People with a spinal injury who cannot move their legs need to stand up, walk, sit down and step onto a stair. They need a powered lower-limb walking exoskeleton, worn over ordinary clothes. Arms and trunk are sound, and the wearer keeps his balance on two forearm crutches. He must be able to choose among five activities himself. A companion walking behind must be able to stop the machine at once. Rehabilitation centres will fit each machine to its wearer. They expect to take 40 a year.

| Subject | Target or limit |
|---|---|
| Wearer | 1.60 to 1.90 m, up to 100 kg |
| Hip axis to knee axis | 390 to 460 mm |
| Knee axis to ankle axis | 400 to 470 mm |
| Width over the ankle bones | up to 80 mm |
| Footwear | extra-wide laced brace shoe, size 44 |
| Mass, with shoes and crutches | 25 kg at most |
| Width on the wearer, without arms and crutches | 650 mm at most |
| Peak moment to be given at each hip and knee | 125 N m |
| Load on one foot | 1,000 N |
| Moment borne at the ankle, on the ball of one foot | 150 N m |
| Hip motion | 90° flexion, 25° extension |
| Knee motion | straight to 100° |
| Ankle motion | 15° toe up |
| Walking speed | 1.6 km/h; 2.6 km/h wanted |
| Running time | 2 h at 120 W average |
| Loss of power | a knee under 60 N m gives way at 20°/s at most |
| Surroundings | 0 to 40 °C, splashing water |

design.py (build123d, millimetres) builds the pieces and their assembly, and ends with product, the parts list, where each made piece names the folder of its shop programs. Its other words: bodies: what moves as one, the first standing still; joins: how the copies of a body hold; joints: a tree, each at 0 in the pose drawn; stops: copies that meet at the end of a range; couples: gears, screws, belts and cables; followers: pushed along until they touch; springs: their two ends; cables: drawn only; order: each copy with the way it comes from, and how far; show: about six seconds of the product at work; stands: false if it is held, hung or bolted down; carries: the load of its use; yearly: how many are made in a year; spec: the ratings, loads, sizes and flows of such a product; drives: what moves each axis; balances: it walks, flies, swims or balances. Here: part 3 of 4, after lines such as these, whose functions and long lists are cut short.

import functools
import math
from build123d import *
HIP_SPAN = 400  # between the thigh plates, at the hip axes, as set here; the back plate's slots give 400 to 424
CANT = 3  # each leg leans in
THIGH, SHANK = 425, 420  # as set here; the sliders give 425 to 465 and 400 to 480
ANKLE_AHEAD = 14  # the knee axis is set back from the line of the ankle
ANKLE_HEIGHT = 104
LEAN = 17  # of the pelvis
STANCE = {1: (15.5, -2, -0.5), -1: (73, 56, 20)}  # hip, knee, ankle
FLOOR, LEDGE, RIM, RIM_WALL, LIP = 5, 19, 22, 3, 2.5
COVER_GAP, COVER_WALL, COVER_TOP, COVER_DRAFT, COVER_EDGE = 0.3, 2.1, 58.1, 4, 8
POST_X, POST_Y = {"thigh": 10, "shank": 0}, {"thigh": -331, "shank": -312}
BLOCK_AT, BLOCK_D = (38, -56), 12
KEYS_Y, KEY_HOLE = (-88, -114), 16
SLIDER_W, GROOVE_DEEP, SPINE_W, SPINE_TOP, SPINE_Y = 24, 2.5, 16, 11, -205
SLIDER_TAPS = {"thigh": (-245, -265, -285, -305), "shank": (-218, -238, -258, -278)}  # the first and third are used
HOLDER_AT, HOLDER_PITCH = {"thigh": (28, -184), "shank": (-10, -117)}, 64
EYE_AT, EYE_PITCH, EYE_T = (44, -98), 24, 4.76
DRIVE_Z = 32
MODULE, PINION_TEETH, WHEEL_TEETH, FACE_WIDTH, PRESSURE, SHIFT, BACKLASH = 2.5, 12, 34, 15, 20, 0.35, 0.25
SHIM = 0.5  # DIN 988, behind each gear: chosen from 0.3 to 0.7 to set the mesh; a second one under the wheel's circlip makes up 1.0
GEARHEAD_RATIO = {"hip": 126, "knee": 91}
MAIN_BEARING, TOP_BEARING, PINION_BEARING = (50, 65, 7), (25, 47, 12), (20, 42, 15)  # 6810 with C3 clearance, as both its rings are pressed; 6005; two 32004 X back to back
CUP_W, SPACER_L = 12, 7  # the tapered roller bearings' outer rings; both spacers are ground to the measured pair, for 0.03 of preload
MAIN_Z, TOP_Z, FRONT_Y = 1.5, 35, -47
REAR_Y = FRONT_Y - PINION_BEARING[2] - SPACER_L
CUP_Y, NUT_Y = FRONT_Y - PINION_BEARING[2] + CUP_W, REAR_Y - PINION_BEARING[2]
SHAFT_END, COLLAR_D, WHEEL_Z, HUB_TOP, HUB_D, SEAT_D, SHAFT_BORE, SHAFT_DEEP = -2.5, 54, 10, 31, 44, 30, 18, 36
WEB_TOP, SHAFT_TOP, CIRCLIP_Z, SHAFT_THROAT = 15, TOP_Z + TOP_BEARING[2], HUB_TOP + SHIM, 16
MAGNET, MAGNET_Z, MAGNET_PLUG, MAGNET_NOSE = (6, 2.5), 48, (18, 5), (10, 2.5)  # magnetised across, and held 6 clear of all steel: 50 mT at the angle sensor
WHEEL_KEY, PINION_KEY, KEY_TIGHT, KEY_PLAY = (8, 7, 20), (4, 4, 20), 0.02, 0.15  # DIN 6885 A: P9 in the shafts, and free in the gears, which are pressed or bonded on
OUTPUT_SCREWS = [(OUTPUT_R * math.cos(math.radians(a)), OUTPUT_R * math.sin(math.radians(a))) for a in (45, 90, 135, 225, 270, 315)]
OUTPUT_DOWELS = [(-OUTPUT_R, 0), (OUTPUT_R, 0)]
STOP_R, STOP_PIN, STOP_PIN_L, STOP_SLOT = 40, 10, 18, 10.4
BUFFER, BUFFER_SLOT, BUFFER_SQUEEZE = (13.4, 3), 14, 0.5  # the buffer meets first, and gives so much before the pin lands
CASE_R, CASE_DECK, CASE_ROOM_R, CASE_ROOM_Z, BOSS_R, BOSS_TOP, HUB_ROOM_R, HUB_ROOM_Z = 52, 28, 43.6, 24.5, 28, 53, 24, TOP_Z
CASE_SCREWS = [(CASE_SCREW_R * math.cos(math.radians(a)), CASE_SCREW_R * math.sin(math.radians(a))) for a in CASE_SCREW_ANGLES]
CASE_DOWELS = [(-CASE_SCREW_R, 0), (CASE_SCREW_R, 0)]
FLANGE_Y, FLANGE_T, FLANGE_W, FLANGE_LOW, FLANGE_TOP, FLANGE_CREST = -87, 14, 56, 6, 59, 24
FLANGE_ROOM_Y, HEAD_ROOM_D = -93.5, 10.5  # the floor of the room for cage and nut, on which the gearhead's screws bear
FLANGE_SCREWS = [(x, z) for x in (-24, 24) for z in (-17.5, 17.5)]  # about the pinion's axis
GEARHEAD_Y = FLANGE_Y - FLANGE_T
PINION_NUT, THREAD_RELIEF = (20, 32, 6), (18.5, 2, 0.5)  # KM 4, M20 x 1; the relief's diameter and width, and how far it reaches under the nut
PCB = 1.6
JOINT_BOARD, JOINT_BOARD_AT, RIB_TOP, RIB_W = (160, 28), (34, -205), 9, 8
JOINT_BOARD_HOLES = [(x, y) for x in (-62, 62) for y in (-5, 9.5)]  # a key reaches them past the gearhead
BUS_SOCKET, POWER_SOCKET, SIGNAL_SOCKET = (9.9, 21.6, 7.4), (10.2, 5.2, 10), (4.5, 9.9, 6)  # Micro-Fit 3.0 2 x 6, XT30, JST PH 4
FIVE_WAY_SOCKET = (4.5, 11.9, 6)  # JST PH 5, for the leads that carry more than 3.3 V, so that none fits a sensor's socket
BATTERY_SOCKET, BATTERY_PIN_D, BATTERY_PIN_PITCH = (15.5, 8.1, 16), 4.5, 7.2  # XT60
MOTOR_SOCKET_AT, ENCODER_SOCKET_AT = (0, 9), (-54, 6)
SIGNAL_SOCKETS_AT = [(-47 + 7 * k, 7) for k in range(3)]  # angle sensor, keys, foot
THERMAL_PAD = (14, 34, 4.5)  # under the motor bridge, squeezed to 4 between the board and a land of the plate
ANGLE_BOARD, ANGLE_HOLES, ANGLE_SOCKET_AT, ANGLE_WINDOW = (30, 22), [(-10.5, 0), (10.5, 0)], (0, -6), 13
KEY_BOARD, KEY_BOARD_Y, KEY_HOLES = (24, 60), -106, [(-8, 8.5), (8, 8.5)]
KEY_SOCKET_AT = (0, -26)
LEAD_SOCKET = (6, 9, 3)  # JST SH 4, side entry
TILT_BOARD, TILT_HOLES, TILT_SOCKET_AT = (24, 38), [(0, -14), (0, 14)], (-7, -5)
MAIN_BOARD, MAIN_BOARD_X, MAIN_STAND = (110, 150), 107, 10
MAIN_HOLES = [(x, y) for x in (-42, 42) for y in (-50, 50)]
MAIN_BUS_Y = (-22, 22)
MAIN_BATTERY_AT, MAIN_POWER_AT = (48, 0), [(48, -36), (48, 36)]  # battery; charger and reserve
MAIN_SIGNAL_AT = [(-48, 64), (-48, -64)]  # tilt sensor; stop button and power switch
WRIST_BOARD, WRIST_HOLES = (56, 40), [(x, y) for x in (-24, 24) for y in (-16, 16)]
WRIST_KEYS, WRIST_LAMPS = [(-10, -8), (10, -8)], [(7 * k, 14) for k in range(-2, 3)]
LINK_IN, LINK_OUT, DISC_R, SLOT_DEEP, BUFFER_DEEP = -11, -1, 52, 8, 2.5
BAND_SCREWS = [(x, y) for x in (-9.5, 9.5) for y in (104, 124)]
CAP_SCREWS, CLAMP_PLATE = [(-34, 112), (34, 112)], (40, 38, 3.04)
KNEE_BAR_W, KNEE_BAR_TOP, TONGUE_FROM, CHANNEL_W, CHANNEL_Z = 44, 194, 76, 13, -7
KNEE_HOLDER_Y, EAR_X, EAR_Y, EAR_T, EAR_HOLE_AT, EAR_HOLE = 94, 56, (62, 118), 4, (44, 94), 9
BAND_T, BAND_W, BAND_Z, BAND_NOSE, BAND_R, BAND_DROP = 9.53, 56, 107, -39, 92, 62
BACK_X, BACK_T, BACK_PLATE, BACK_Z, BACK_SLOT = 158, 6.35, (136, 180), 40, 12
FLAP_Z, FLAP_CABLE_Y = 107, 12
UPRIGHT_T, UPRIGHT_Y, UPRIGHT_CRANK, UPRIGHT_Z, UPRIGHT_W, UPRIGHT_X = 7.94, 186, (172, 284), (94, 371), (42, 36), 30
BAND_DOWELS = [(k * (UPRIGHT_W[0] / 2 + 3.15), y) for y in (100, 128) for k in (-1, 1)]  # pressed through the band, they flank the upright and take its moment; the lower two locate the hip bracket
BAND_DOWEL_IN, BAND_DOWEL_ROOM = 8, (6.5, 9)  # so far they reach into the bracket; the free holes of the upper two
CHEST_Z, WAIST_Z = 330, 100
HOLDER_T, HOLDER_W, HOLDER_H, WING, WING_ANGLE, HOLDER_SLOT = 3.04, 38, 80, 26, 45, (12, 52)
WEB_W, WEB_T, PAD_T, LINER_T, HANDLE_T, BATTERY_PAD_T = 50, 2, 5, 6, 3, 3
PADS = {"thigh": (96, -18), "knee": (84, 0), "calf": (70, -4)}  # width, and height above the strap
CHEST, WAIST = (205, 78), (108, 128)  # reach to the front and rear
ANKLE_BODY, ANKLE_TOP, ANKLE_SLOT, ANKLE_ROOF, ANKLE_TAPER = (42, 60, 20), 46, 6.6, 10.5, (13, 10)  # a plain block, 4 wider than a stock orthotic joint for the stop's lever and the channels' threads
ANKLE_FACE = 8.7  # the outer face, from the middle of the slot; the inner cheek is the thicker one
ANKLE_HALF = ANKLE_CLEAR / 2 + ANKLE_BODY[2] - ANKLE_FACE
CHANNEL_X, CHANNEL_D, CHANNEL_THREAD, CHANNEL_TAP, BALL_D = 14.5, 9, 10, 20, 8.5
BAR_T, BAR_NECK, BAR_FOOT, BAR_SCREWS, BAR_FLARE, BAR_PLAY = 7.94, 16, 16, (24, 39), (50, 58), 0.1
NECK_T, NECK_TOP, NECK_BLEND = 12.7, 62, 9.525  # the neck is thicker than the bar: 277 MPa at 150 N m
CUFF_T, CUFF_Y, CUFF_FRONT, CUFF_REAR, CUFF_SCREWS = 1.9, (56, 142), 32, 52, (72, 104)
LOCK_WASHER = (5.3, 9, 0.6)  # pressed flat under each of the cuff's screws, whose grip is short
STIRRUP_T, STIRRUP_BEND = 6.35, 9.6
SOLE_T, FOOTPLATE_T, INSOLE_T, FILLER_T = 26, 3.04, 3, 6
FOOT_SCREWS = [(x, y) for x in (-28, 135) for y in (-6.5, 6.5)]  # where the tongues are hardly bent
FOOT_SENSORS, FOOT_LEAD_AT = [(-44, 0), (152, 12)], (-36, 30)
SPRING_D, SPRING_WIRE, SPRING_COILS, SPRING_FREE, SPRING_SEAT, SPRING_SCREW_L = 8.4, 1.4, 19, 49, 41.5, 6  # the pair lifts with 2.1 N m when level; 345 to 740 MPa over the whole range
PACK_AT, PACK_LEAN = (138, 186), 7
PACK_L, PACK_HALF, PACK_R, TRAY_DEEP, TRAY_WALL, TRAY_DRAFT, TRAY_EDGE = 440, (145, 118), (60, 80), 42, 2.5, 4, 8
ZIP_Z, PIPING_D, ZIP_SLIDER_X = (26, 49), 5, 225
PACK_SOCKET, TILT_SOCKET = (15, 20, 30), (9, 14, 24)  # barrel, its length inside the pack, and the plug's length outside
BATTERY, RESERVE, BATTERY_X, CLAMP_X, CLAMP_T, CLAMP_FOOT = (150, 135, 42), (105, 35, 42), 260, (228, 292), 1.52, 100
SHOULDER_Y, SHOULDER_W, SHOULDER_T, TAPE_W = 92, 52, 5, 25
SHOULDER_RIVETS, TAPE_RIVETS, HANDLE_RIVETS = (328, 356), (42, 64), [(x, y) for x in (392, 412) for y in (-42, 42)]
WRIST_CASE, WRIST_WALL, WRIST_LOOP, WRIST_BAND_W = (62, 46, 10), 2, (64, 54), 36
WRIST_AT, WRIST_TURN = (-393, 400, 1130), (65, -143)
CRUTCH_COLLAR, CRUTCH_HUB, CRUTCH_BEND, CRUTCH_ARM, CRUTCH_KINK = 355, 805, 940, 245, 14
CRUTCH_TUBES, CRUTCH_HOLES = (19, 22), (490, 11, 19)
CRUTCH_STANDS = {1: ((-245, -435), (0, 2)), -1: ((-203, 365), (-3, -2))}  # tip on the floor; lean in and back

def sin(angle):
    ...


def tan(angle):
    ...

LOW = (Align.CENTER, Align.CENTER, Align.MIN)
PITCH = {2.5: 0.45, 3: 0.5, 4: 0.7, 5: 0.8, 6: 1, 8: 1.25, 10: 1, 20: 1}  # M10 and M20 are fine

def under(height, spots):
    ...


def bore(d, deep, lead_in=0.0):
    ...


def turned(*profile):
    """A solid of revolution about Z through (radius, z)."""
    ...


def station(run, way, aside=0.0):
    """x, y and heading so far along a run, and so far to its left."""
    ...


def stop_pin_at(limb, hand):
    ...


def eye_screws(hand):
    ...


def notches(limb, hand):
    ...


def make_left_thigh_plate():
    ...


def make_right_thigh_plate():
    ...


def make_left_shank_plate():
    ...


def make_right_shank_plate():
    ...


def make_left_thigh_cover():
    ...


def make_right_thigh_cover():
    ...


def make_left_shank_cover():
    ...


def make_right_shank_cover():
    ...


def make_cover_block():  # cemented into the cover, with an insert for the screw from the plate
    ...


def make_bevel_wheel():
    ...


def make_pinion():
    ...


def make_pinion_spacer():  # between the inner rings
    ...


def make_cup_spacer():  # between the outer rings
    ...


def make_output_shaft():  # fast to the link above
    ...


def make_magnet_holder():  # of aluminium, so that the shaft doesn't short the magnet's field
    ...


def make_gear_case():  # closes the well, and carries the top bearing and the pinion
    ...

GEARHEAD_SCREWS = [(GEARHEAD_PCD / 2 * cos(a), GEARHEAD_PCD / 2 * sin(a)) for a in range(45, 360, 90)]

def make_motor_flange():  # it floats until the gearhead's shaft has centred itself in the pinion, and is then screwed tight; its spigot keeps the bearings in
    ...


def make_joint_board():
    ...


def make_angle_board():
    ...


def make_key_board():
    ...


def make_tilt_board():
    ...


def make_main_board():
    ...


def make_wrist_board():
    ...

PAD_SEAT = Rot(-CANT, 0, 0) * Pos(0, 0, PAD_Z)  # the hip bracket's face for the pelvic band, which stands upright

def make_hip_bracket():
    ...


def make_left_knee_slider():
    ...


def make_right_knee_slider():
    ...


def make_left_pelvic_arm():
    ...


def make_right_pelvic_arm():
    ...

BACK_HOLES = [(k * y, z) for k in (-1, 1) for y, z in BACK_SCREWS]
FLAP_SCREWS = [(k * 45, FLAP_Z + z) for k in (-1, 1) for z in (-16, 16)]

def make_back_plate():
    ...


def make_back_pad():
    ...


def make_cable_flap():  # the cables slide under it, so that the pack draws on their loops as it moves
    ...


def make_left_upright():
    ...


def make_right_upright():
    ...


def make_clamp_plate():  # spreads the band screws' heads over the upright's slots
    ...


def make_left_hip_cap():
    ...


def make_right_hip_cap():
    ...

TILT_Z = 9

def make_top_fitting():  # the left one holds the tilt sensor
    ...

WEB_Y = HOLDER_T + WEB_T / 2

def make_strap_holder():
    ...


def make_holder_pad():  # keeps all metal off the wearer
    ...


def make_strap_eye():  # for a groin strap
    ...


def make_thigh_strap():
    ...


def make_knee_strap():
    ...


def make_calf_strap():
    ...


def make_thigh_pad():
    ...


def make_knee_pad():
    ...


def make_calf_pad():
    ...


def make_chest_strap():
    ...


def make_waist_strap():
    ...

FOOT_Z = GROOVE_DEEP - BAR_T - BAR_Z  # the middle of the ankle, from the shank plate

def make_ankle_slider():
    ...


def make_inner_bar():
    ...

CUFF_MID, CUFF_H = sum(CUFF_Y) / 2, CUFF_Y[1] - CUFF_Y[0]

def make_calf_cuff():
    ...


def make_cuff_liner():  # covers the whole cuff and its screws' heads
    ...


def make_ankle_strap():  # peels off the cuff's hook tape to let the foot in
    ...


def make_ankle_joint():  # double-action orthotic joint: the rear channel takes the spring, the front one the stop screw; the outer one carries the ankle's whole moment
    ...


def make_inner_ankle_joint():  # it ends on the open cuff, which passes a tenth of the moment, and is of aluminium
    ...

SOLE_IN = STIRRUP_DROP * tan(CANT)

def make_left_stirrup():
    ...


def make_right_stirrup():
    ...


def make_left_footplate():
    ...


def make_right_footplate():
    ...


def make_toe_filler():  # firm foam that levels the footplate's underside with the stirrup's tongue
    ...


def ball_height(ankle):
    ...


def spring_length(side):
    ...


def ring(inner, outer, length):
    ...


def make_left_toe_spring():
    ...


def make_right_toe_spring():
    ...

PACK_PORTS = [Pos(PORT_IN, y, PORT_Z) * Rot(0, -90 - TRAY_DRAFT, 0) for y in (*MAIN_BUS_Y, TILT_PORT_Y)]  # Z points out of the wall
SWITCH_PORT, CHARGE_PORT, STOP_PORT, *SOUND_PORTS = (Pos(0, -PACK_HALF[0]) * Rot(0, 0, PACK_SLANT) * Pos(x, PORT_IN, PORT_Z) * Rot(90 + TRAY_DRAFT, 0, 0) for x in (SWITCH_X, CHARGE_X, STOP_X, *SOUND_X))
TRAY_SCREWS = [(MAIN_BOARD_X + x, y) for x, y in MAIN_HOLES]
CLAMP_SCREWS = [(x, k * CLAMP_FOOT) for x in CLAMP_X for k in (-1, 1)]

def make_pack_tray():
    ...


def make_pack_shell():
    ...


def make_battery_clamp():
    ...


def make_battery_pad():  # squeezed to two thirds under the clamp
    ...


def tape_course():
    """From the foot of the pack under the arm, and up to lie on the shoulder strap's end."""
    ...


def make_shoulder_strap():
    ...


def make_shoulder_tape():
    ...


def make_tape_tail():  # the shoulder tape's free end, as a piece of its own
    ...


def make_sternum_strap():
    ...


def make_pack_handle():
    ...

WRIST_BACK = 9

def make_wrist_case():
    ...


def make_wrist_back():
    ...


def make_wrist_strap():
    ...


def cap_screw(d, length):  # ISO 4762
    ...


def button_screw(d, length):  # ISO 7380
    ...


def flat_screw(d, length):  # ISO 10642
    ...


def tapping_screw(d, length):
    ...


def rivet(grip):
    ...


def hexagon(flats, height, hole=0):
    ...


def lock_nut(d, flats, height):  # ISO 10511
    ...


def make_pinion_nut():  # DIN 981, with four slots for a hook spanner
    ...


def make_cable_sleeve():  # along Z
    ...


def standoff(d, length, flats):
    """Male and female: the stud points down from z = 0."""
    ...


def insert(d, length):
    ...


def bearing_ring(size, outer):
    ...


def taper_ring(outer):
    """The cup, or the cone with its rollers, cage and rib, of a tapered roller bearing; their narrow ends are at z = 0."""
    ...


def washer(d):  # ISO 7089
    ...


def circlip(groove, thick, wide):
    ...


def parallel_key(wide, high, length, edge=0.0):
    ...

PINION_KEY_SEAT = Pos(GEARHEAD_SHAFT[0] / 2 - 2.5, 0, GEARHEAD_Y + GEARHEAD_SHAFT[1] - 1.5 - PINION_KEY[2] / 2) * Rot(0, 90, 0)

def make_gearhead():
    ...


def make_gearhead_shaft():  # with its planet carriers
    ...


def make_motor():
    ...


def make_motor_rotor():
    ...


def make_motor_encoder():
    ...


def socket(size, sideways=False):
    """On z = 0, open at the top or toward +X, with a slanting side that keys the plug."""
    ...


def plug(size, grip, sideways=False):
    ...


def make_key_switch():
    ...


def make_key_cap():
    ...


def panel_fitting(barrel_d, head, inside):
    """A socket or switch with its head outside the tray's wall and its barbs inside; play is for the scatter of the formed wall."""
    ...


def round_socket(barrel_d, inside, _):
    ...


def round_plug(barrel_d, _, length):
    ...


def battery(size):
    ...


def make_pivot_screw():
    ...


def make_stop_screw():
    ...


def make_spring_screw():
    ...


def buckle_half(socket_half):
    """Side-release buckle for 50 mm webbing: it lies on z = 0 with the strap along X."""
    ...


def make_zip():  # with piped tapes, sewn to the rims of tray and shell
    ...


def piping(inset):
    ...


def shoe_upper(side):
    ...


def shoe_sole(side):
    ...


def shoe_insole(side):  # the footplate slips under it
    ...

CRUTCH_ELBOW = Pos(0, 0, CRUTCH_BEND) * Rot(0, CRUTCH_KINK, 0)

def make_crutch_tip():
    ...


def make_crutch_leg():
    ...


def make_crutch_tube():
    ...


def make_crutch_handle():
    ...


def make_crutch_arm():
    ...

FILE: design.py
def make_crutch_cuff():
    r = CRUTCH_TUBES[1] / 2
    with BuildPart() as cuff:
        add(turned((0, CRUTCH_ARM - 76), (r + 3, CRUTCH_ARM - 76), (r + 6, CRUTCH_ARM - 40), (r + 6, CRUTCH_ARM + 8, 6), (0, CRUTCH_ARM + 8)))
        with BuildSketch(Plane.XY.offset(CRUTCH_ARM - 26)):
            with Locations((-74, 0)):
                SlotOverall(140, 98)
                SlotOverall(132, 90, mode=Mode.SUBTRACT)
            with Locations((-144, 0)):
                Rectangle(30, 26, mode=Mode.SUBTRACT)
        extrude(amount=38)
        with Locations(Pos(0, 0, CRUTCH_ARM - 22) * Rot(90, 0, 0)):  # the hinge's pin
            Cylinder(5, 2 * r + 15)
        with under(CRUTCH_ARM - 76, [(0, 0)]):
            bore(2 * r, 36)
    return cuff.part


# Where each copy goes

SIDES = {1: "left", -1: "right"}
PODS = [(side, limb) for side in SIDES for limb in ("thigh", "shank")]
COPIES = {}  # piece: [(unit of assembly, body, place), ...]
FLIP = Rot(180, 0, 0)


def fit(piece, unit, body, *places):
    COPIES.setdefault(piece, []).extend((unit, body, place) for place in places)


def at(frame, z, spots, turn=Rot()):
    return [frame * Pos(x, y, z) * turn for x, y in spots]


def placed(piece, shape):
    return [place * shape for _, _, place in COPIES[piece]]


def names(unit, *pieces):
    return [f"{piece}-{k + 1}" for piece in pieces for k, copy in enumerate(COPIES.get(piece, ())) if copy[0] == unit]


def frame_of(origin, x, z):
    return Location(Plane(origin, x_dir=x, z_dir=z))


def leg(pelvis, side):
    """The frames of one leg, from the hip down."""
    hip, knee, ankle = STANCE[side]
    links = {"hip": pelvis * Pos(0, -side * HIP_SPAN / 2, 0) * Rot(0, 0, 90 - 90 * side) * Rot(90 + CANT, 0, 0)}
    links["thigh"] = links["hip"] * Rot(0, 0, -side * hip)
    links["knee"] = links["thigh"] * Pos(0, -THIGH)
    links["shank"] = links["knee"] * Rot(0, 0, side * knee)
    links["ankle"] = links["shank"] * Pos(-side * ANKLE_AHEAD, -SHANK, FOOT_Z)
    links["foot"] = links["ankle"] * Rot(0, 0, -side * ankle)
    links["sole"] = links["foot"] * Rot(-CANT, 0, 0) * frame_of((0, -ANKLE_HEIGHT, -SOLE_IN), (-side, 0, 0), (0, 1, 0))
    return links


PELVIS = Pos(0, 0, 0.2 - leg(Rot(0, -LEAN, 0), 1)["sole"].position.Z) * Rot(0, -LEAN, 0)
LEGS = {side: leg(PELVIS, side) for side in SIDES}
BACK = PELVIS * frame_of((BACK_X, 0, 0), (0, 1, 0), (1, 0, 0))
PACK = PELVIS * Pos(PACK_AT[0], 0, PACK_AT[1]) * Rot(0, -PACK_LEAN, 0) * frame_of((0, 0, 0), (0, 0, 1), (1, 0, 0))
MAIN_FRAME = PACK * Pos(MAIN_BOARD_X, 0, TRAY_WALL + MAIN_STAND)
WRIST_LOOP_FRAME = Pos(*WRIST_AT) * Rot(0, *WRIST_TURN) * Pos(0, -WRIST_LOOP[1] / 2 - WEB_Y)
WRIST = WRIST_LOOP_FRAME * Pos(0, HOLDER_T - WRIST_BACK) * Rot(90, 0, 0)
CRUTCHES = {side: Pos(*tip, 21 * sin(math.hypot(*lean))) * Rot(*lean, 0) for side, (tip, lean) in CRUTCH_STANDS.items()}
TOPS = {side: PELVIS * Pos(UPRIGHT_X, -side * UPRIGHT_Y, CHEST_Z) * Rot(0, 0, 90 - 90 * side) * Rot(90, 0, 0) for side in SIDES}
TILT = TOPS[1] * Pos(0, 0, UPRIGHT_T / 2 + TILT_Z) * Rot(0, 180, 0)
BUS_X = JOINT_BOARD[0] / 2 - BUS_SOCKET[0] / 2
PLUG_GRIP = {"Bus": 10, "Power": 8, "Battery": 8, "Signal": 3, "Five-way": 3, "Lead": 3}


def hand_of(side, limb):
    return -side if limb == "thigh" else side


def board_frame(side, limb):
    hand = hand_of(side, limb)
    return LEGS[side][limb] * Pos(hand * JOINT_BOARD_AT[0], JOINT_BOARD_AT[1], RIB_TOP) * Rot(0, 0, -90 * hand)


def drive_frame(side, limb):
    return LEGS[side][limb] * Pos(0, 0, DRIVE_Z) * Rot(-90, 0, 0)


def bus_ends(side, limb):
    """The joint board's two bus sockets, the one in use first: the lower on a thigh, the upper on a shank."""
    return [board_frame(side, limb) * Rot(0, 0, turn) * Pos(BUS_X, 0, PCB) for turn in ((180, 0) if side > 0 else (0, 180))]


def connector(kind, unit, body, *places, plugged=None):
    fit(f"{kind} socket", unit, body, *places)
    fit(f"{kind} plug", unit, body, *places[:plugged])


def fit_pod(side, limb):
    unit, hand, pod = f"{SIDES[side]} {limb}", hand_of(side, limb), LEGS[side][limb]
    joint = "hip" if limb == "thigh" else "knee"
    above, fixed = LEGS[side][joint], "pelvis" if limb == "thigh" else f"{SIDES[side]} thigh"
    pinion, rotor = f"{SIDES[side]} {joint} pinion", f"{SIDES[side]} {joint} rotor"
    drive, board = drive_frame(side, limb), board_frame(side, limb)
    spun = drive * Rot(0, 0, hand * STANCE[side][limb == "shank"] * WHEEL_TEETH / PINION_TEETH)
    for piece in (f"{unit} plate".capitalize(), f"{unit} cover".capitalize(), "Gear case", "Motor flange"):
        fit(piece, unit, unit, pod)
    fit("Stop pin", unit, unit, pod * Pos(*stop_pin_at(limb, hand), LINK_OUT - SLOT_DEEP + 0.5))
    fit("Stop buffer", unit, unit, pod * Pos(*stop_pin_at(limb, hand), -BUFFER[1]))
    for piece, z in (("Main bearing", MAIN_Z), ("Top bearing", TOP_Z)):
        fit(f"{piece} outer", unit, unit, pod * Pos(0, 0, z))
        fit(f"{piece} inner", unit, fixed, above * Pos(0, 0, z))
    fit("Output shaft", unit, fixed, above)
    fit("Wheel key", unit, fixed, above * Pos(SEAT_D / 2 - 4, 0, (WHEEL_Z + CIRCLIP_Z) / 2) * Rot(0, 90, 0))
    fit("Bevel wheel", unit, fixed, above * Pos(0, 0, DRIVE_Z))
    fit("Wheel shim", unit, fixed, above * Pos(0, 0, WHEEL_Z), above * Pos(0, 0, HUB_TOP))
    fit("Wheel circlip", unit, fixed, above * Pos(0, 0, CIRCLIP_Z))
    fit("Magnet holder", unit, fixed, above)
    fit("Magnet", unit, fixed, above * Pos(0, 0, MAGNET_Z))
    fit("Output dowel", unit, fixed, *at(above, WHEEL_Z - 20, OUTPUT_DOWELS))
    fit("Output screw", unit, fixed, *at(above, LINK_IN, OUTPUT_SCREWS, FLIP))
    fit("Case dowel", unit, unit, *at(pod, LEDGE - 6, CASE_DOWELS))
    fit("Case screw", unit, unit, *at(pod, CASE_DECK, CASE_SCREWS))
    fit("Flange screw", unit, unit, *at(drive, GEARHEAD_Y, FLANGE_SCREWS, FLIP))
    for seat in (Pos(0, 0, REAR_Y + SPACER_L), Pos(0, 0, REAR_Y) * FLIP):
        fit("Pinion bearing outer", unit, unit, drive * seat)
        fit("Pinion bearing inner", unit, pinion, spun * seat)
    fit("Cup spacer", unit, unit, drive * Pos(0, 0, REAR_Y))
    for piece, place in (("Pinion", Pos()), (f"{joint} gearhead shaft".capitalize(), Pos()), ("Pinion shim", Pos(0, 0, FRONT_Y)), ("Pinion spacer", Pos(0, 0, REAR_Y)), ("Pinion nut", Pos(0, 0, NUT_Y)), ("Pinion key", PINION_KEY_SEAT)):
        fit(piece, unit, pinion, spun * place)
    for piece, body in (("gearhead", unit), ("motor", unit), ("motor encoder", unit), ("motor rotor", rotor)):
        fit(f"{joint} {piece}".capitalize(), unit, body, drive)
    fit("Gearhead screw", unit, unit, *at(drive, FLANGE_ROOM_Y, GEARHEAD_SCREWS))
    fit("Joint board", unit, unit, board)
    fit("Joint board screw", unit, unit, *at(board, PCB, JOINT_BOARD_HOLES))
    connector("Bus", unit, unit, *bus_ends(side, limb), plugged=1)
    connector("Power", unit, unit, board * Pos(*MOTOR_SOCKET_AT, PCB))
    connector("Five-way", unit, unit, board * Pos(*ENCODER_SOCKET_AT, PCB))
    connector("Signal", unit, unit, *at(board, PCB, SIGNAL_SOCKETS_AT), plugged=2 + (limb == "shank"))
    fit("Thermal pad", unit, unit, pod * Pos(hand * JOINT_BOARD_AT[0], JOINT_BOARD_AT[1], FLOOR))
    angle, keys = pod * Pos(0, 0, BOSS_TOP), pod * Pos(0, KEY_BOARD_Y, FLANGE_TOP)
    fit("Angle board", unit, unit, angle)
    fit("Key board", unit, unit, keys)
    fit("Sensor board screw", unit, unit, *at(angle, PCB, ANGLE_HOLES), *at(keys, PCB, KEY_HOLES))
    connector("Lead", unit, unit, *at(angle, PCB, [ANGLE_SOCKET_AT], Rot(0, 0, -90)), *at(keys, PCB, [KEY_SOCKET_AT], Rot(0, 0, -90)))
    for piece in ("Key switch", "Key cap"):
        fit(piece, unit, unit, *at(pod, FLANGE_TOP + PCB, [(0, y) for y in KEYS_Y]))
    fit("Cable sleeve", unit, unit, *[pod * notch * Rot(0, 90, 0) * Pos(0, 0, -7) for notch in notches(limb, hand)])
    fit("Cover post", unit, unit, pod * Pos(hand * POST_X[limb], POST_Y[limb], SPINE_TOP))
    fit("Cover screw", unit, unit, pod * Pos(hand * POST_X[limb], POST_Y[limb], COVER_TOP))
    block = pod * Pos(hand * BLOCK_AT[0], BLOCK_AT[1])
    fit("Cover block", unit, unit, block * Pos(0, 0, FLOOR))
    fit("Cover insert", unit, unit, block * Pos(0, 0, FLOOR) * FLIP)
    fit("Block screw", unit, unit, block * FLIP)
    if limb == "thigh":
        fit("Strap eye", unit, unit, pod * Pos(hand * EYE_AT[0], EYE_AT[1], -EYE_T) * Rot(0, 0, 90 - 90 * hand))
        fit("Eye screw", unit, unit, *at(pod, -EYE_T, eye_screws(hand), FLIP))


def fit_holder(unit, body, face, side, screw_name="Holder screw"):
    """face: the holder's middle on a link's inner face."""
    holder = face * frame_of((0, 0, 0), (side, 0, 0), (0, side, 0))
    fit("Strap holder", unit, body, holder)
    fit("Holder pad", unit, body, holder)
    fit(screw_name, unit, body, *at(face, -HOLDER_T, [(0, k * HOLDER_PITCH / 2) for k in (-1, 1)], FLIP))
    return holder


def fit_leg(side):
    name, links = SIDES[side], LEGS[side]
    unit, thigh, shank = f"{name} leg", f"{name} thigh", f"{name} shank"
    fit("Hip bracket", thigh, "pelvis", links["hip"])
    fit(f"{name} knee slider".capitalize(), shank, thigh, links["knee"])
    fit("Knee slider screw", unit, thigh, *at(links["thigh"], CHANNEL_Z, [(0, y) for y in SLIDER_TAPS["thigh"][::2]], FLIP))
    fit("Ankle slider screw", unit, shank, *at(links["shank"], GROOVE_DEEP - BAR_T, [(-side * ANKLE_AHEAD, y) for y in SLIDER_TAPS["shank"][::2]], FLIP))
    for strap, body, face in (("thigh", thigh, links["thigh"] * Pos(-side * HOLDER_AT["thigh"][0], HOLDER_AT["thigh"][1])), ("knee", thigh, links["knee"] * Pos(0, KNEE_HOLDER_Y, LINK_IN)), ("calf", shank, links["shank"] * Pos(side * HOLDER_AT["shank"][0], HOLDER_AT["shank"][1]))):
        holder = fit_holder(f"{name} {strap} strap", body, face, side)
        fit(f"{strap} strap".capitalize(), f"{name} {strap} strap", body, holder)
        fit(f"{strap} pad".capitalize(), f"{name} {strap} strap", body, holder * Pos(0, 0, side * PADS[strap][1]))


def ankle_joints(side):
    """Outer and inner joint: name, frame, and the side of its X that is the rear."""
    return [(f"{SIDES[side]} {where} ankle", LEGS[side]["ankle"] * Rot(0, turn, 0) * Pos(0, 0, ANKLE_HALF), rear) for where, turn, rear in (("outer", 0, side), ("inner", 180, -side))]


def fit_foot(side):
    name, links = SIDES[side], LEGS[side]
    shank, foot = f"{name} shank", f"{name} foot"
    for (unit, joint, rear), body, bar in zip(ankle_joints(side), ("Ankle joint", "Inner ankle joint"), ("Ankle slider", "Inner bar")):
        channel = lambda way, y: joint * Pos(way * rear * CHANNEL_X, y) * Rot(-90, 0, 0)
        fit(body, unit, shank, joint)
        fit("Pivot screw", unit, shank, joint)
        fit(bar, unit, shank, joint * Pos(0, 0, ANKLE_FACE - NECK_T))
        fit("Bar screw", unit, shank, *at(joint, ANKLE_FACE, [(0, y) for y in BAR_SCREWS]))
        for piece, turn in (("Cuff lock washer", Rot()), ("Cuff screw", FLIP)):
            fit(piece, unit, shank, *at(joint, ANKLE_FACE - NECK_T - CUFF_T - LOCK_WASHER[2], [(0, y) for y in CUFF_SCREWS], turn))
        fit("Ankle ball", unit, f"{unit} ball", channel(1, ball_height(STANCE[side][2])))
        fit(f"{name} toe spring".capitalize(), unit, shank, channel(1, SPRING_SEAT - spring_length(side)))
        fit("Spring screw", unit, shank, channel(1, SPRING_SEAT + SPRING_SCREW_L))
        fit("Stop screw", unit, shank, channel(-1, ANKLE_TOP))
    for piece, y in (("Calf cuff", CUFF_MID), ("Cuff liner", CUFF_MID), ("Ankle strap", sum(CUFF_SCREWS) / 2)):
        fit(piece, foot, shank, links["ankle"] * frame_of((0, y, 0), (side, 0, 0), (0, 1, 0)))
    fit(f"{name} stirrup".capitalize(), foot, foot, links["foot"] * Rot(0, -90, 0))
    plate_z = SOLE_T + STIRRUP_T
    fit(f"{name} footplate".capitalize(), foot, foot, links["sole"] * Pos(0, 0, plate_z))
    fit("Toe filler", foot, foot, links["sole"] * (Pos(0, 0, plate_z - FILLER_T) if side > 0 else Pos(0, 0, plate_z) * FLIP))  # turned over for the right foot
    fit("Foot screw", foot, foot, *at(links["sole"], plate_z + FOOTPLATE_T, FOOT_SCREWS))
    fit("Force sensor", foot, foot, *at(links["sole"], plate_z + FOOTPLATE_T, [(x, side * y) for x, y in FOOT_SENSORS]))
    for piece in ("shoe", "sole", "insole"):
        fit(f"{name} {piece}".capitalize(), foot, foot, links["sole"])

def fit_pelvis():
    for side, name in SIDES.items():
        unit, seat, top = f"{name} hip", LEGS[side]["hip"] * PAD_SEAT, TOPS[side]
        fit(f"{name} pelvic arm".capitalize(), unit, "pelvis", PELVIS)
        fit(f"{name} upright".capitalize(), unit, "pelvis", PELVIS * frame_of((0, 0, 0), (0, -side, 0), (-side, 0, 0)))
        fit(f"{name} hip cap".capitalize(), unit, "pelvis", seat)
        fit("Band dowel", unit, "pelvis", *at(seat, -BAND_DOWEL_IN, BAND_DOWELS))
        fit("Clamp plate", unit, "pelvis", seat * Pos(0, 0, BAND_T + UPRIGHT_T))
        fit("Band screw", unit, "pelvis", *at(seat, BAND_T + UPRIGHT_T + CLAMP_PLATE[2], BAND_SCREWS))
        fit("Cap screw", unit, "pelvis", *at(seat, BAND_T + 4, CAP_SCREWS))
        fit("Top fitting", unit, "pelvis", top * Pos(0, 0, UPRIGHT_T / 2))
        fit("Fitting insert", unit, "pelvis", *at(top, UPRIGHT_T / 2, [(0, k * HOLDER_PITCH / 2) for k in (-1, 1)], FLIP))
        fit_holder(f"{name} chest", "pelvis", top * Pos(0, 0, -UPRIGHT_T / 2), side, "Fitting screw")
        fit_holder(f"{name} waist", "pelvis", LEGS[side]["hip"] * Pos(0, WAIST_Z, LINK_IN), side)
    fit("Tilt board", "left hip", "pelvis", TILT)
    fit("Tilt board screw", "left hip", "pelvis", *at(TILT, PCB, TILT_HOLES))
    connector("Lead", "left hip", "pelvis", TILT * Pos(*TILT_SOCKET_AT, PCB) * Rot(0, 0, 180))
    fit("Back plate", "back", "pelvis", BACK)
    fit("Back pad", "back", "pelvis", BACK * Pos(0, 0, -2 * PAD_T))
    fit("Back washer", "back", "pelvis", *at(BACK, -1.6, BACK_HOLES))
    fit("Back screw", "back", "pelvis", *at(BACK, -1.6, BACK_HOLES, FLIP))
    fit("Back nut", "back", "pelvis", *at(BACK, BACK_T + BAND_T, BACK_HOLES))
    fit("Cable flap", "back", "pelvis", BACK * Pos(0, FLAP_Z, BACK_T) * Rot(90, 0, 0))
    fit("Flap screw", "back", "pelvis", *at(BACK, BACK_T + WEB_T, FLAP_SCREWS))
    for belt, x, z, front in (("Chest", UPRIGHT_X, CHEST_Z, CHEST[0]), ("Waist", 0, WAIST_Z + 1, WAIST[0])):
        fit(f"{belt} strap", belt.lower(), "pelvis", PELVIS * Pos(x, 0, z))
        for half in ("Buckle socket", "Buckle plug"):
            fit(half, belt.lower(), "pelvis", PELVIS * frame_of((x - front - WEB_T / 2, 0, z), (0, 1, 0), (-1, 0, 0)))


def fit_pack():
    put = lambda piece, *places: fit(piece, "pack", "pelvis", *places)
    for piece in ("Pack tray", "Pack shell", "Zip"):
        put(piece, PACK)
    put("Tray piping", PACK * Pos(0, 0, ZIP_Z[0] + 1.5))
    put("Shell piping", PACK * Pos(0, 0, ZIP_Z[1] - 1.5))
    put("Main board", MAIN_FRAME)
    put("Board post", *at(PACK, TRAY_WALL, TRAY_SCREWS))
    put("Post screw", *at(PACK, 0, TRAY_SCREWS, FLIP))
    put("Main board screw", *at(MAIN_FRAME, PCB, MAIN_HOLES))
    connector("Bus", "pack", "pelvis", *at(MAIN_FRAME, PCB, [(BUS_SOCKET[0] / 2 - MAIN_BOARD[0] / 2, y) for y in MAIN_BUS_Y], Rot(0, 0, 180)))
    connector("Power", "pack", "pelvis", *at(MAIN_FRAME, PCB, MAIN_POWER_AT, Rot(0, 0, 90)))
    connector("Battery", "pack", "pelvis", *at(MAIN_FRAME, PCB, [MAIN_BATTERY_AT], Rot(0, 0, 90)))
    for kind, spot in zip(("Signal", "Five-way"), MAIN_SIGNAL_AT):
        connector(kind, "pack", "pelvis", MAIN_FRAME * Pos(*spot, PCB))
    put("Battery", PACK * Pos(BATTERY_X, -RESERVE[1] / 2, TRAY_WALL))
    put("Reserve battery", PACK * Pos(BATTERY_X, BATTERY[1] / 2, TRAY_WALL))
    put("Battery pad", *at(PACK, TRAY_WALL + BATTERY[2] - 1, [(x, 0) for x in CLAMP_X], Rot(0, 0, 90)))
    put("Battery clamp", *[PACK * frame_of((x, 0, TRAY_WALL), (0, 1, 0), (1, 0, 0)) for x in CLAMP_X])
    put("Clamp screw", *at(PACK, 0, CLAMP_SCREWS, FLIP))
    put("Clamp nut", *at(PACK, TRAY_WALL + CLAMP_T, CLAMP_SCREWS))
    connector("Pack", "pack", "pelvis", *[PACK * port for port in PACK_PORTS[:2]])
    connector("Tilt", "pack", "pelvis", PACK * PACK_PORTS[2])
    put("Power switch", PACK * SWITCH_PORT)
    put("Charger socket", PACK * CHARGE_PORT)
    put("Stop button", PACK * STOP_PORT)
    edge_on = Rot(-90, 0, 0)
    front = tape_course()[-1]
    x, y, heading = station(front, 36, WEB_T)
    chest = edge_on * Pos(x, y) * Rot(0, 0, math.degrees(heading))
    for y in (-SHOULDER_Y, SHOULDER_Y):
        put("Shoulder strap", PACK * Pos(0, y) * edge_on)
        put("Shoulder tape", PACK * Pos(0, y) * edge_on)
        put("Tape tail", PACK * Pos(0, y) * chest * Pos(14, WEB_T / 2) * Rot(0, 180, 0))
        put("Shoulder rivet", *at(PACK, TRAY_WALL, [(x, y) for x in SHOULDER_RIVETS]))
        put("Tape rivet", *at(PACK, TRAY_WALL, [(x, y) for x in TAPE_RIVETS]))
    put("Sternum strap", PACK * chest * Rot(0, -90, 0))
    put("Pack handle", PACK * edge_on)
    put("Handle rivet", *at(PACK, TRAY_WALL, HANDLE_RIVETS))


def fit_accessories():
    for piece in ("Wrist case", "Wrist back", "Wrist board"):
        fit(piece, "wrist", "pelvis", WRIST)
    fit("Wrist screw", "wrist", "pelvis", *at(WRIST, -3, WRIST_HOLES, FLIP))
    fit("Wrist strap", "wrist", "pelvis", WRIST_LOOP_FRAME)
    for piece in ("Key switch", "Key cap"):
        fit(piece, "wrist", "pelvis", *at(WRIST, PCB, WRIST_KEYS))
    for side, crutch in CRUTCHES.items():
        for piece in ("tip", "leg", "tube", "handle", "arm", "cuff"):
            fit(f"Crutch {piece}", f"{SIDES[side]} crutch", "pelvis", crutch * CRUTCH_ELBOW if piece in ("arm", "cuff") else crutch)


for pod_side, pod_limb in PODS:
    fit_pod(pod_side, pod_limb)
for leg_side in SIDES:
    fit_leg(leg_side)
    fit_foot(leg_side)
fit_pelvis()
fit_pack()
fit_accessories()

if __name__ == "__main__":
    assembly = Compound(children=[
        *placed("Left thigh plate", make_left_thigh_plate()),  # Left thigh plate
        *placed("Right thigh plate", make_right_thigh_plate()),  # Right thigh plate
        *placed("Left shank plate", make_left_shank_plate()),  # Left shank plate
        *placed("Right shank plate", make_right_shank_plate()),  # Right shank plate
        *placed("Left thigh cover", make_left_thigh_cover()),  # Left thigh cover
        *placed("Right thigh cover", make_right_thigh_cover()),  # Right thigh cover
        *placed("Left shank cover", make_left_shank_cover()),  # Left shank cover
        *placed("Right shank cover", make_right_shank_cover()),  # Right shank cover
        *placed("Cover block", make_cover_block()),  # Cover block
        *placed("Gear case", make_gear_case()),  # Gear case
        *placed("Motor flange", make_motor_flange()),  # Motor flange
        *placed("Output shaft", make_output_shaft()),  # Output shaft
        *placed("Bevel wheel", make_bevel_wheel()),  # Bevel wheel
        *placed("Pinion", make_pinion()),  # Pinion
        *placed("Pinion spacer", make_pinion_spacer()),  # Pinion spacer
        *placed("Cup spacer", make_cup_spacer()),  # Cup spacer
        *placed("Magnet holder", make_magnet_holder()),  # Magnet holder
        *placed("Joint board", make_joint_board()),  # Joint board
        *placed("Angle board", make_angle_board()),  # Angle board
        *placed("Key board", make_key_board()),  # Key board
        *placed("Tilt board", make_tilt_board()),  # Tilt board
        *placed("Main board", make_main_board()),  # Main board
        *placed("Wrist board", make_wrist_board()),  # Wrist board
        *placed("Hip bracket", make_hip_bracket()),  # Hip bracket
        *placed("Left knee slider", make_left_knee_slider()),  # Left knee slider
        *placed("Right knee slider", make_right_knee_slider()),  # Right knee slider
        *placed("Left pelvic arm", make_left_pelvic_arm()),  # Left pelvic arm
        *placed("Right pelvic arm", make_right_pelvic_arm()),  # Right pelvic arm
        *placed("Back plate", make_back_plate()),  # Back plate
        *placed("Left upright", make_left_upright()),  # Left upright
        *placed("Right upright", make_right_upright()),  # Right upright
        *placed("Clamp plate", make_clamp_plate()),  # Clamp plate
        *placed("Strap eye", make_strap_eye()),  # Strap eye
        *placed("Strap holder", make_strap_holder()),  # Strap holder
        *placed("Left hip cap", make_left_hip_cap()),  # Left hip cap
        *placed("Right hip cap", make_right_hip_cap()),  # Right hip cap
        *placed("Top fitting", make_top_fitting()),  # Top fitting
        *placed("Back pad", make_back_pad()),  # Back pad
        *placed("Thigh pad", make_thigh_pad()),  # Thigh pad
        *placed("Knee pad", make_knee_pad()),  # Knee pad
        *placed("Calf pad", make_calf_pad()),  # Calf pad
        *placed("Holder pad", make_holder_pad()),  # Holder pad
        *placed("Toe filler", make_toe_filler()),  # Toe filler
        *placed("Cuff liner", make_cuff_liner()),  # Cuff liner
        *placed("Battery pad", make_battery_pad()),  # Battery pad
        *placed("Thigh strap", make_thigh_strap()),  # Thigh strap
        *placed("Knee strap", make_knee_strap()),  # Knee strap
        *placed("Calf strap", make_calf_strap()),  # Calf strap
        *placed("Waist strap", make_waist_strap()),  # Waist strap
        *placed("Cable flap", make_cable_flap()),  # Cable flap
        *placed("Shoulder tape", make_shoulder_tape()),  # Shoulder tape
        *placed("Tape tail", make_tape_tail()),  # Tape tail
        *placed("Sternum strap", make_sternum_strap()),  # Sternum strap
        *placed("Wrist strap", make_wrist_strap()),  # Wrist strap
        *placed("Chest strap", make_chest_strap()),  # Chest strap
        *placed("Ankle strap", make_ankle_strap()),  # Ankle strap
        *placed("Shoulder strap", make_shoulder_strap()),  # Shoulder strap
        *placed("Pack handle", make_pack_handle()),  # Pack handle
        *placed("Ankle slider", make_ankle_slider()),  # Ankle slider
        *placed("Inner bar", make_inner_bar()),  # Inner bar
        *placed("Calf cuff", make_calf_cuff()),  # Calf cuff
        *placed("Left stirrup", make_left_stirrup()),  # Left stirrup
        *placed("Right stirrup", make_right_stirrup()),  # Right stirrup
        *placed("Ankle joint", make_ankle_joint()),  # Ankle joint
        *placed("Inner ankle joint", make_inner_ankle_joint()),  # Inner ankle joint
        *placed("Left toe spring", make_left_toe_spring()),  # Left toe spring
        *placed("Right toe spring", make_right_toe_spring()),  # Right toe spring
        *placed("Left footplate", make_left_footplate()),  # Left footplate
        *placed("Right footplate", make_right_footplate()),  # Right footplate
        *placed("Pack tray", make_pack_tray()),  # Pack tray
        *placed("Pack shell", make_pack_shell()),  # Pack shell
        *placed("Battery clamp", make_battery_clamp()),  # Battery clamp
        *placed("Wrist case", make_wrist_case()),  # Wrist case
        *placed("Wrist back", make_wrist_back()),  # Wrist back
        *placed("Output screw", flat_screw(6, 20)),  # Output screw
        *placed("Case screw", cap_screw(4, 16)),  # Case screw
        *placed("Flange screw", cap_screw(4, 25)),  # Flange screw
        *placed("Gearhead screw", button_screw(5, 16)),  # Gearhead screw
        *placed("Joint board screw", cap_screw(3, 8)),  # Joint board screw
        *placed("Sensor board screw", button_screw(3, 6)),  # Sensor board screw
        *placed("Cover screw", button_screw(4, 8)),  # Cover screw
        *placed("Block screw", flat_screw(4, 12)),  # Block screw
        *placed("Eye screw", button_screw(4, 10)),  # Eye screw
        *placed("Holder screw", button_screw(5, 8)),  # Holder screw
        *placed("Fitting screw", button_screw(5, 20)),  # Fitting screw
        *placed("Knee slider screw", button_screw(6, 16)),  # Knee slider screw
        *placed("Ankle slider screw", button_screw(6, 16)),  # Ankle slider screw
        *placed("Flap screw", button_screw(4, 8)),  # Flap screw
        *placed("Bar screw", button_screw(5, 20)),  # Bar screw
        *placed("Cuff screw", button_screw(5, 10)),  # Cuff screw
        *placed("Cuff lock washer", ring(*LOCK_WASHER)),  # Cuff lock washer
        *placed("Band screw", button_screw(6, 30)),  # Band screw
        *placed("Cap screw", cap_screw(3, 8)),  # Cap screw
        *placed("Back screw", button_screw(6, 25)),  # Back screw
        *placed("Back washer", washer(6)),  # Back washer
        *placed("Post screw", button_screw(3, 6)),  # Post screw
        *placed("Main board screw", button_screw(3, 6)),  # Main board screw
        *placed("Clamp screw", button_screw(4, 10)),  # Clamp screw
        *placed("Tilt board screw", tapping_screw(2.2, 6.5)),  # Tilt board screw
        *placed("Wrist screw", tapping_screw(2.2, 9.5)),  # Wrist screw
        *placed("Spring screw", make_spring_screw()),  # Spring screw
        *placed("Back nut", lock_nut(6, 10, 7)),  # Back nut
        *placed("Clamp nut", lock_nut(4, 7, 5)),  # Clamp nut
        *placed("Output dowel", ring(0, 6, 20)),  # Output dowel
        *placed("Case dowel", ring(0, 4, 12)),  # Case dowel
        *placed("Band dowel", ring(0, 6, 24)),  # Band dowel
        *placed("Foot screw", flat_screw(3, 8)),  # Foot screw
        *placed("Shoulder rivet", rivet(TRAY_WALL + SHOULDER_T)),  # Shoulder rivet
        *placed("Tape rivet", rivet(TRAY_WALL + WEB_T)),  # Tape rivet
        *placed("Handle rivet", rivet(TRAY_WALL + HANDLE_T)),  # Handle rivet
        *placed("Cover insert", insert(4, 8)),  # Cover insert
        *placed("Fitting insert", insert(5, 8)),  # Fitting insert
        *placed("Ankle ball", Sphere(BALL_D / 2)),  # Ankle ball
        *placed("Magnet", ring(0, *MAGNET)),  # Magnet
        *placed("Main bearing outer", bearing_ring(MAIN_BEARING, True)),  # Main bearing outer
        *placed("Top bearing outer", bearing_ring(TOP_BEARING, True)),  # Top bearing outer
        *placed("Pinion bearing outer", taper_ring(True)),  # Pinion bearing outer
        *placed("Main bearing inner", bearing_ring(MAIN_BEARING, False)),  # Main bearing inner
        *placed("Top bearing inner", bearing_ring(TOP_BEARING, False)),  # Top bearing inner
        *placed("Pinion bearing inner", taper_ring(False)),  # Pinion bearing inner
        *placed("Wheel shim", ring(SEAT_D + 0.15, 42, SHIM)),  # Wheel shim
        *placed("Pinion shim", ring(PINION_BEARING[0] + 0.1, 28, SHIM)),  # Pinion shim
        *placed("Stop pin", ring(0, STOP_PIN, STOP_PIN_L)),  # Stop pin
        *placed("Stop buffer", ring(0.97 * STOP_PIN, *BUFFER)),  # Stop buffer
        *placed("Wheel key", parallel_key(*WHEEL_KEY, 0.3)),  # Wheel key
        *placed("Pinion key", parallel_key(*PINION_KEY)),  # Pinion key
        *placed("Wheel circlip", circlip(28.6, 1.5, 3.5)),  # Wheel circlip
        *placed("Pinion nut", make_pinion_nut()),  # Pinion nut
        *placed("Hip gearhead", make_gearhead()),  # Hip gearhead
        *placed("Hip gearhead shaft", make_gearhead_shaft()),  # Hip gearhead shaft
        *placed("Hip motor", make_motor()),  # Hip motor
        *placed("Hip motor rotor", make_motor_rotor()),  # Hip motor rotor
        *placed("Hip motor encoder", make_motor_encoder()),  # Hip motor encoder
        *placed("Knee gearhead", make_gearhead()),  # Knee gearhead
        *placed("Knee gearhead shaft", make_gearhead_shaft()),  # Knee gearhead shaft
        *placed("Knee motor", make_motor()),  # Knee motor
        *placed("Knee motor rotor", make_motor_rotor()),  # Knee motor rotor
        *placed("Knee motor encoder", make_motor_encoder()),  # Knee motor encoder
        *placed("Bus socket", socket(BUS_SOCKET, True)),  # Bus socket
        *placed("Bus plug", plug(BUS_SOCKET, PLUG_GRIP["Bus"], True)),  # Bus plug
        *placed("Power socket", socket(POWER_SOCKET)),  # Power socket
        *placed("Power plug", plug(POWER_SOCKET, PLUG_GRIP["Power"])),  # Power plug
        *placed("Battery socket", socket(BATTERY_SOCKET)),  # Battery socket
        *placed("Battery plug", plug(BATTERY_SOCKET, PLUG_GRIP["Battery"])),  # Battery plug
        *placed("Signal socket", socket(SIGNAL_SOCKET)),  # Signal socket
        *placed("Signal plug", plug(SIGNAL_SOCKET, PLUG_GRIP["Signal"])),  # Signal plug
        *placed("Five-way socket", socket(FIVE_WAY_SOCKET)),  # Five-way socket
        *placed("Five-way plug", plug(FIVE_WAY_SOCKET, PLUG_GRIP["Five-way"])),  # Five-way plug
        *placed("Thermal pad", Box(*THERMAL_PAD, align=LOW)),  # Thermal pad
        *placed("Lead socket", socket(LEAD_SOCKET, True)),  # Lead socket
        *placed("Lead plug", plug(LEAD_SOCKET, PLUG_GRIP["Lead"], True)),  # Lead plug
        *placed("Key switch", make_key_switch()),  # Key switch
        *placed("Key cap", make_key_cap()),  # Key cap
        *placed("Cable sleeve", make_cable_sleeve()),  # Cable sleeve
        *placed("Cover post", standoff(4, COVER_TOP - COVER_WALL - SPINE_TOP, 7)),  # Cover post
        *placed("Board post", hexagon(5.5, MAIN_STAND, 3)),  # Board post
        *placed("Pivot screw", make_pivot_screw()),  # Pivot screw
        *placed("Stop screw", make_stop_screw()),  # Stop screw
        *placed("Force sensor", ring(0, 18, 0.4)),  # Force sensor
        *placed("Buckle socket", buckle_half(True)),  # Buckle socket
        *placed("Buckle plug", buckle_half(False)),  # Buckle plug
        *placed("Zip", make_zip()),  # Zip
        *placed("Tray piping", piping((TRAY_DEEP - ZIP_Z[0] - 1.5) * tan(TRAY_DRAFT))),  # Tray piping
        *placed("Shell piping", piping(0)),  # Shell piping
        *placed("Battery", battery(BATTERY)),  # Battery
        *placed("Reserve battery", battery(RESERVE)),  # Reserve battery
        *placed("Pack socket", round_socket(*PACK_SOCKET)),  # Pack socket
        *placed("Pack plug", round_plug(*PACK_SOCKET)),  # Pack plug
        *placed("Tilt socket", round_socket(*TILT_SOCKET)),  # Tilt socket
        *placed("Tilt plug", round_plug(*TILT_SOCKET)),  # Tilt plug
        *placed("Power switch", panel_fitting(12, 2.5, 22)),  # Power switch
        *placed("Charger socket", panel_fitting(8, 2.5, 14)),  # Charger socket
        *placed("Stop button", panel_fitting(12, 7, 22)),  # Stop button
        *placed("Left shoe", shoe_upper(1)),  # Left shoe
        *placed("Left sole", shoe_sole(1)),  # Left sole
        *placed("Left insole", shoe_insole(1)),  # Left insole
        *placed("Right shoe", shoe_upper(-1)),  # Right shoe
        *placed("Right sole", shoe_sole(-1)),  # Right sole
        *placed("Right insole", shoe_insole(-1)),  # Right insole
        *placed("Crutch tip", make_crutch_tip()),  # Crutch tip
        *placed("Crutch leg", make_crutch_leg()),  # Crutch leg
        *placed("Crutch tube", make_crutch_tube()),  # Crutch tube
        *placed("Crutch handle", make_crutch_handle()),  # Crutch handle
        *placed("Crutch arm", make_crutch_arm()),  # Crutch arm
        *placed("Crutch cuff", make_crutch_cuff()),  # Crutch cuff
    ])


# The product

GREEN, GREY, BLACK = "#b9c78c paint", "#74767b plastic", "#151516 fabric"
GEAR_MOTOR = {joint: f"planetary gearbox 52 mm, {ratio} to 1, 45 N m peak, with brushed DC motor 40 mm, 24 V 150 W, 7580 rpm, 0.177 N m, and encoder" for joint, ratio in GEARHEAD_RATIO.items()}
MOTOR_TORQUE, MOTOR_RPM, EFFICIENCY = 0.177, 7580, 0.75 * 0.98  # of gearhead and bevel pair


def made(folder, material, finish, **more):
    return dict(folder=folder, material=material, finish=finish, **more)


def thread(d, start, end, male=False):
    return {"male": male, "d": d, "pitch": PITCH[d], "from": start, "to": end}


def point(frame, *xyz):
    return list((frame * Pos(*xyz)).position)


def way(frame, *xyz):
    return list(((frame * Pos(*xyz)).position - frame.position))


# Screws in metal go in with medium thread locker; the gears run in grease.
PIECES = {
    "Left thigh plate": made("left_thigh_plate", "aluminium 7075-T6", GREEN),
    "Right thigh plate": made("right_thigh_plate", "aluminium 7075-T6", GREEN),
    "Left shank plate": made("left_shank_plate", "aluminium 7075-T6", GREEN),
    "Right shank plate": made("right_shank_plate", "aluminium 7075-T6", GREEN),
    "Left thigh cover": made("left_thigh_cover", "ABS", GREY),
    "Right thigh cover": made("right_thigh_cover", "ABS", GREY),
    "Left shank cover": made("left_shank_cover", "ABS", GREY),
    "Right shank cover": made("right_shank_cover", "ABS", GREY),
    "Cover block": made("cover_block", "ABS", "grey plastic"),
    "Gear case": made("gear_case", "aluminium 6061-T6", "aluminium"),
    "Motor flange": made("motor_flange", "aluminium 6061-T6", "aluminium"),
    "Output shaft": made("output_shaft", "alloy steel 42CrMo4", "blackened steel"),
    "Bevel wheel": made("bevel_wheel", "case-hardening steel 16MnCr5", "steel"),
    "Pinion": made("pinion", "case-hardening steel 16MnCr5", "steel"),
    "Pinion spacer": made("pinion_spacer", "free-cutting steel 11SMnPb30", "blackened steel"),
    "Cup spacer": made("cup_spacer", "free-cutting steel 11SMnPb30", "blackened steel"),
    "Magnet holder": made("magnet_holder", "aluminium 6061-T6", "aluminium"),
    "Joint board": made("joint_board", "FR4", "green plastic"),
    "Angle board": made("angle_board", "FR4", "green plastic"),
    "Key board": made("key_board", "FR4", "green plastic"),
    "Tilt board": made("tilt_board", "FR4", "green plastic"),
    "Main board": made("main_board", "FR4", "green plastic"),
    "Wrist board": made("wrist_board", "FR4", "green plastic"),
    "Hip bracket": made("hip_bracket", "aluminium 7075-T6", GREEN),
    "Left knee slider": made("left_knee_slider", "aluminium 7075-T6", "#55534b paint"),
    "Right knee slider": made("right_knee_slider", "aluminium 7075-T6", "#55534b paint"),
    "Left pelvic arm": made("left_pelvic_arm", "aluminium 6061-T6", "#2c2d30 paint"),
    "Right pelvic arm": made("right_pelvic_arm", "aluminium 6061-T6", "#2c2d30 paint"),
    "Back plate": made("back_plate", "aluminium 6061-T6", "aluminium"),
    "Left upright": made("left_upright", "aluminium 6061-T6", GREEN),
    "Right upright": made("right_upright", "aluminium 6061-T6", GREEN),
    "Clamp plate": made("clamp_plate", "stainless steel 304", "stainless steel"),
    "Strap eye": made("strap_eye", "aluminium 5052-H32", GREEN),
    "Strap holder": made("strap_holder", "aluminium 6061-T6", "#2c2d30 paint"),
    "Left hip cap": made("left_hip_cap", "PA12", GREY),
    "Right hip cap": made("right_hip_cap", "PA12", GREY),
    "Top fitting": made("top_fitting", "PA12", GREY),
    "Back pad": made("back_pad", "foam", BLACK),
    "Thigh pad": made("thigh_pad", "foam", BLACK),
    "Knee pad": made("knee_pad", "foam", BLACK),
    "Calf pad": made("calf_pad", "foam", BLACK),
    "Holder pad": made("holder_pad", "foam", BLACK),
    "Toe filler": made("toe_filler", "foam", BLACK),
    "Cuff liner": made("cuff_liner", "foam", BLACK),
    "Battery pad": made("battery_pad", "foam", BLACK),
    "Thigh strap": made("thigh_strap", "fabric", BLACK),
    "Knee strap": made("knee_strap", "fabric", BLACK),
    "Calf strap": made("calf_strap", "fabric", BLACK),
    "Waist strap": made("waist_strap", "fabric", BLACK),
    "Cable flap": made("cable_flap", "fabric", BLACK),
    "Shoulder tape": made("shoulder_tape", "fabric", BLACK),
    "Tape tail": made("tape_tail", "fabric", BLACK),
    "Sternum strap": made("sternum_strap", "fabric", BLACK),
    "Wrist strap": made("wrist_strap", "fabric", BLACK),
    "Chest strap": made("chest_strap", "fabric", "#8d8e90 fabric"),
    "Ankle strap": made("ankle_strap", "fabric", "#8d8e90 fabric"),
    "Shoulder strap": made("shoulder_strap", "fabric", "#b4b5b7 fabric"),
    "Pack handle": made("pack_handle", "fabric", "#b4b5b7 fabric"),
    "Ankle slider": made("ankle_slider", "stainless steel 420", "stainless steel"),
    "Inner bar": made("inner_bar", "aluminium 7075-T6", "aluminium"),
    "Calf cuff": made("calf_cuff", "aluminium 5052-H32", "aluminium"),
    "Left stirrup": made("left_stirrup", "stainless steel 420", "stainless steel"),
    "Right stirrup": made("right_stirrup", "stainless steel 420", "stainless steel"),
    "Ankle joint": made("ankle_joint", "stainless steel 420", "stainless steel"),
    "Inner ankle joint": made("inner_ankle_joint", "aluminium 7075-T6", "aluminium"),
    "Left toe spring": made("left_toe_spring", "spring steel", "steel"),
    "Right toe spring": made("right_toe_spring", "spring steel", "steel"),
    "Left footplate": made("left_footplate", "aluminium 7075-T6", "#1d1d1f paint"),
    "Right footplate": made("right_footplate", "aluminium 7075-T6", "#1d1d1f paint"),
    "Pack tray": made("pack_tray", "ABS", "#232426 plastic"),
    "Pack shell": made("pack_shell", "ABS", "#b9bbbe plastic"),
    "Battery clamp": made("battery_clamp", "aluminium 5052-H32", "aluminium"),

    "Wrist case": made("wrist_case", "PA12", "#3a3d42 plastic"),
    "Wrist back": made("wrist_back", "PA12", "#3a3d42 plastic"),
    "Output screw": dict(bought="ISO10642 M6x20"),
    "Case screw": dict(bought="ISO4762 M4x16"),
    "Flange screw": dict(bought="ISO4762 M4x25"),
    "Gearhead screw": dict(bought="ISO7380 M5x16"),
    "Joint board screw": dict(bought="ISO4762 M3x8"),
    "Sensor board screw": dict(bought="ISO7380 M3x6"),
    "Cover screw": dict(bought="ISO7380 M4x8", finish="blackened steel"),
    "Block screw": dict(bought="ISO10642 M4x12"),
    "Eye screw": dict(bought="ISO7380 M4x10"),
    "Holder screw": dict(bought="ISO7380 M5x8"),
    "Fitting screw": dict(bought="ISO7380 M5x20"),
    "Knee slider screw": dict(bought="ISO7380 M6x16"),
    "Ankle slider screw": dict(bought="ISO7380 M6x16"),
    "Flap screw": dict(bought="ISO7380 M4x8", finish="blackened steel"),
    "Bar screw": dict(bought="ISO7380 M5x20", finish="zinc steel"),
    "Cuff screw": dict(bought="ISO7380 M5x10"),
    "Cuff lock washer": dict(bought="serrated conical lock washer for M5, 5.3 x 9 x 0.6", material="spring steel", finish="zinc steel", grams=0.2),
    "Band screw": dict(bought="ISO7380 M6x30"),
    "Cap screw": dict(bought="ISO4762 M3x8", finish="blackened steel"),
    "Back screw": dict(bought="ISO7380 M6x25"),
    "Back washer": dict(bought="ISO7089 M6"),
    "Post screw": dict(bought="ISO7380 M3x6"),
    "Main board screw": dict(bought="ISO7380 M3x6"),
    "Clamp screw": dict(bought="ISO7380 M4x10"),
    "Tilt board screw": dict(bought="TAPPING 2.2x6.5"),
    "Wrist screw": dict(bought="TAPPING 2.2x9.5"),
    "Spring screw": dict(bought="set screw DIN 913 with fine thread, M10 x 1 x 6", material="steel", finish="steel", grams=2.8, threads=[thread(CHANNEL_THREAD, (0, 0, 0), (0, 0, -SPRING_SCREW_L), True)]),
    "Back nut": dict(bought="ISO7040 M6"),
    "Clamp nut": dict(bought="ISO10511 M4"),
    "Output dowel": dict(bought="ISO2338 6x20"),
    "Case dowel": dict(bought="ISO2338 4x12"),
    "Band dowel": dict(bought="ISO2338 6x24"),
    "Foot screw": dict(bought="ISO10642 M3x8"),
    "Shoulder rivet": dict(bought="RIVET 4x7.5"),
    "Tape rivet": dict(bought="RIVET 4x4.5"),
    "Handle rivet": dict(bought="RIVET 4x5.5"),
    "Cover insert": dict(bought="INSERT M4x8"),
    "Fitting insert": dict(bought="INSERT M5x8"),
    "Ankle ball": dict(bought="BALL 8.5"),
    "Magnet": dict(bought="MAGNET 6x2.5"),
    "Main bearing outer": dict(bought="sealed ball bearing 6810-2RS C3, 50 x 65 x 7, 6.1 kN", material="bearing steel", finish="ground steel", grams=30),
    "Top bearing outer": dict(bought="sealed ball bearing 6005-2RS, 25 x 47 x 12, 6.5 kN static", material="bearing steel", finish="ground steel", grams=50),
    "Pinion bearing outer": dict(bought="tapered roller bearing 32004 X, 20 x 42 x 15, 27 kN static", material="bearing steel", finish="ground steel", grams=36),
    "Main bearing inner": dict(bought="sealed ball bearing 6810-2RS C3, 50 x 65 x 7, 6.1 kN", material="bearing steel", finish="ground steel", grams=22),
    "Top bearing inner": dict(bought="sealed ball bearing 6005-2RS, 25 x 47 x 12, 6.5 kN static", material="bearing steel", finish="ground steel", grams=30),
    "Pinion bearing inner": dict(bought="tapered roller bearing 32004 X, 20 x 42 x 15, 27 kN static", material="bearing steel", finish="ground steel", grams=62),
    "Wheel shim": dict(bought="shim ring DIN 988 30 x 42 x 0.5", material="steel", finish="steel", grams=2.7),
    "Pinion shim": dict(bought="shim ring DIN 988 20 x 28 x 0.5", material="steel", finish="steel", grams=1.2),
    "Stop pin": dict(bought="hardened dowel pin DIN 6325, 10 m6 x 18", material="bearing steel", finish="ground steel", grams=11.1),
    "Stop buffer": dict(bought="polyurethane buffer sleeve 10 x 13.4 x 3", material="rubber", finish="black rubber", grams=0.3),
    "Wheel key": dict(bought="parallel key DIN6885 A 8 x 7 x 20, steel C45", material="steel C45", finish="steel", grams=8),
    "Pinion key": dict(bought="round-ended key 4 x 4 x 20 of the gearhead's shaft", material="steel C45", finish="steel", grams=2.4),
    "Wheel circlip": dict(bought="shaft circlip DIN 471 30 x 1.5", material="spring steel", finish="blackened steel", grams=3.3, flexible=True),
    "Pinion nut": dict(bought="slotted bearing locknut DIN 981 KM 4, M20 x 1", material="steel", finish="steel", grams=19, threads=[thread(20, (0, 0, 0), (0, 0, -PINION_NUT[2]))]),
    "Hip gearhead": dict(bought=GEAR_MOTOR["hip"], material="steel", finish="steel", grams=470, threads=[thread(5, (x, y, GEARHEAD_Y), (x, y, GEARHEAD_Y - 10)) for x, y in GEARHEAD_SCREWS]),
    "Hip gearhead shaft": dict(bought=GEAR_MOTOR["hip"], material="steel", finish="steel", grams=300),
    "Hip motor": dict(bought=GEAR_MOTOR["hip"], material="steel", finish="black paint", grams=360),
    "Hip motor rotor": dict(bought=GEAR_MOTOR["hip"], material="copper", finish="copper", grams=120),
    "Hip motor encoder": dict(bought=GEAR_MOTOR["hip"], material="PA6-GF30", finish="black plastic", grams=15),
    "Knee gearhead": dict(bought=GEAR_MOTOR["knee"], material="steel", finish="steel", grams=470, threads=[thread(5, (x, y, GEARHEAD_Y), (x, y, GEARHEAD_Y - 10)) for x, y in GEARHEAD_SCREWS]),
    "Knee gearhead shaft": dict(bought=GEAR_MOTOR["knee"], material="steel", finish="steel", grams=300),
    "Knee motor": dict(bought=GEAR_MOTOR["knee"], material="steel", finish="black paint", grams=360),
    "Knee motor rotor": dict(bought=GEAR_MOTOR["knee"], material="copper", finish="copper", grams=120),
    "Knee motor encoder": dict(bought=GEAR_MOTOR["knee"], material="PA6-GF30", finish="black plastic", grams=15),
    "Bus socket": dict(bought="board socket Micro-Fit 3.0 2 x 6, 8.5 A a pin", material="PA6", finish="black plastic", grams=3),
    "Bus plug": dict(bought="keyed cable plug Micro-Fit 3.0 2 x 6, 8.5 A a pin", material="PA6", finish="black plastic", grams=3),
    "Power socket": dict(bought="board socket XT30, 30 A peak", material="PA6", finish="yellow plastic", grams=1.2),
    "Power plug": dict(bought="keyed cable plug XT30, 30 A peak", material="PA6", finish="yellow plastic", grams=1.2),
    "Battery socket": dict(bought="board socket XT60, 60 A", material="PA6", finish="yellow plastic", grams=3.5),
    "Battery plug": dict(bought="keyed cable plug XT60, 60 A", material="PA6", finish="yellow plastic", grams=3.5),
    "Signal socket": dict(bought="board socket JST PH 4", material="PA6", finish="white plastic", grams=0.3),
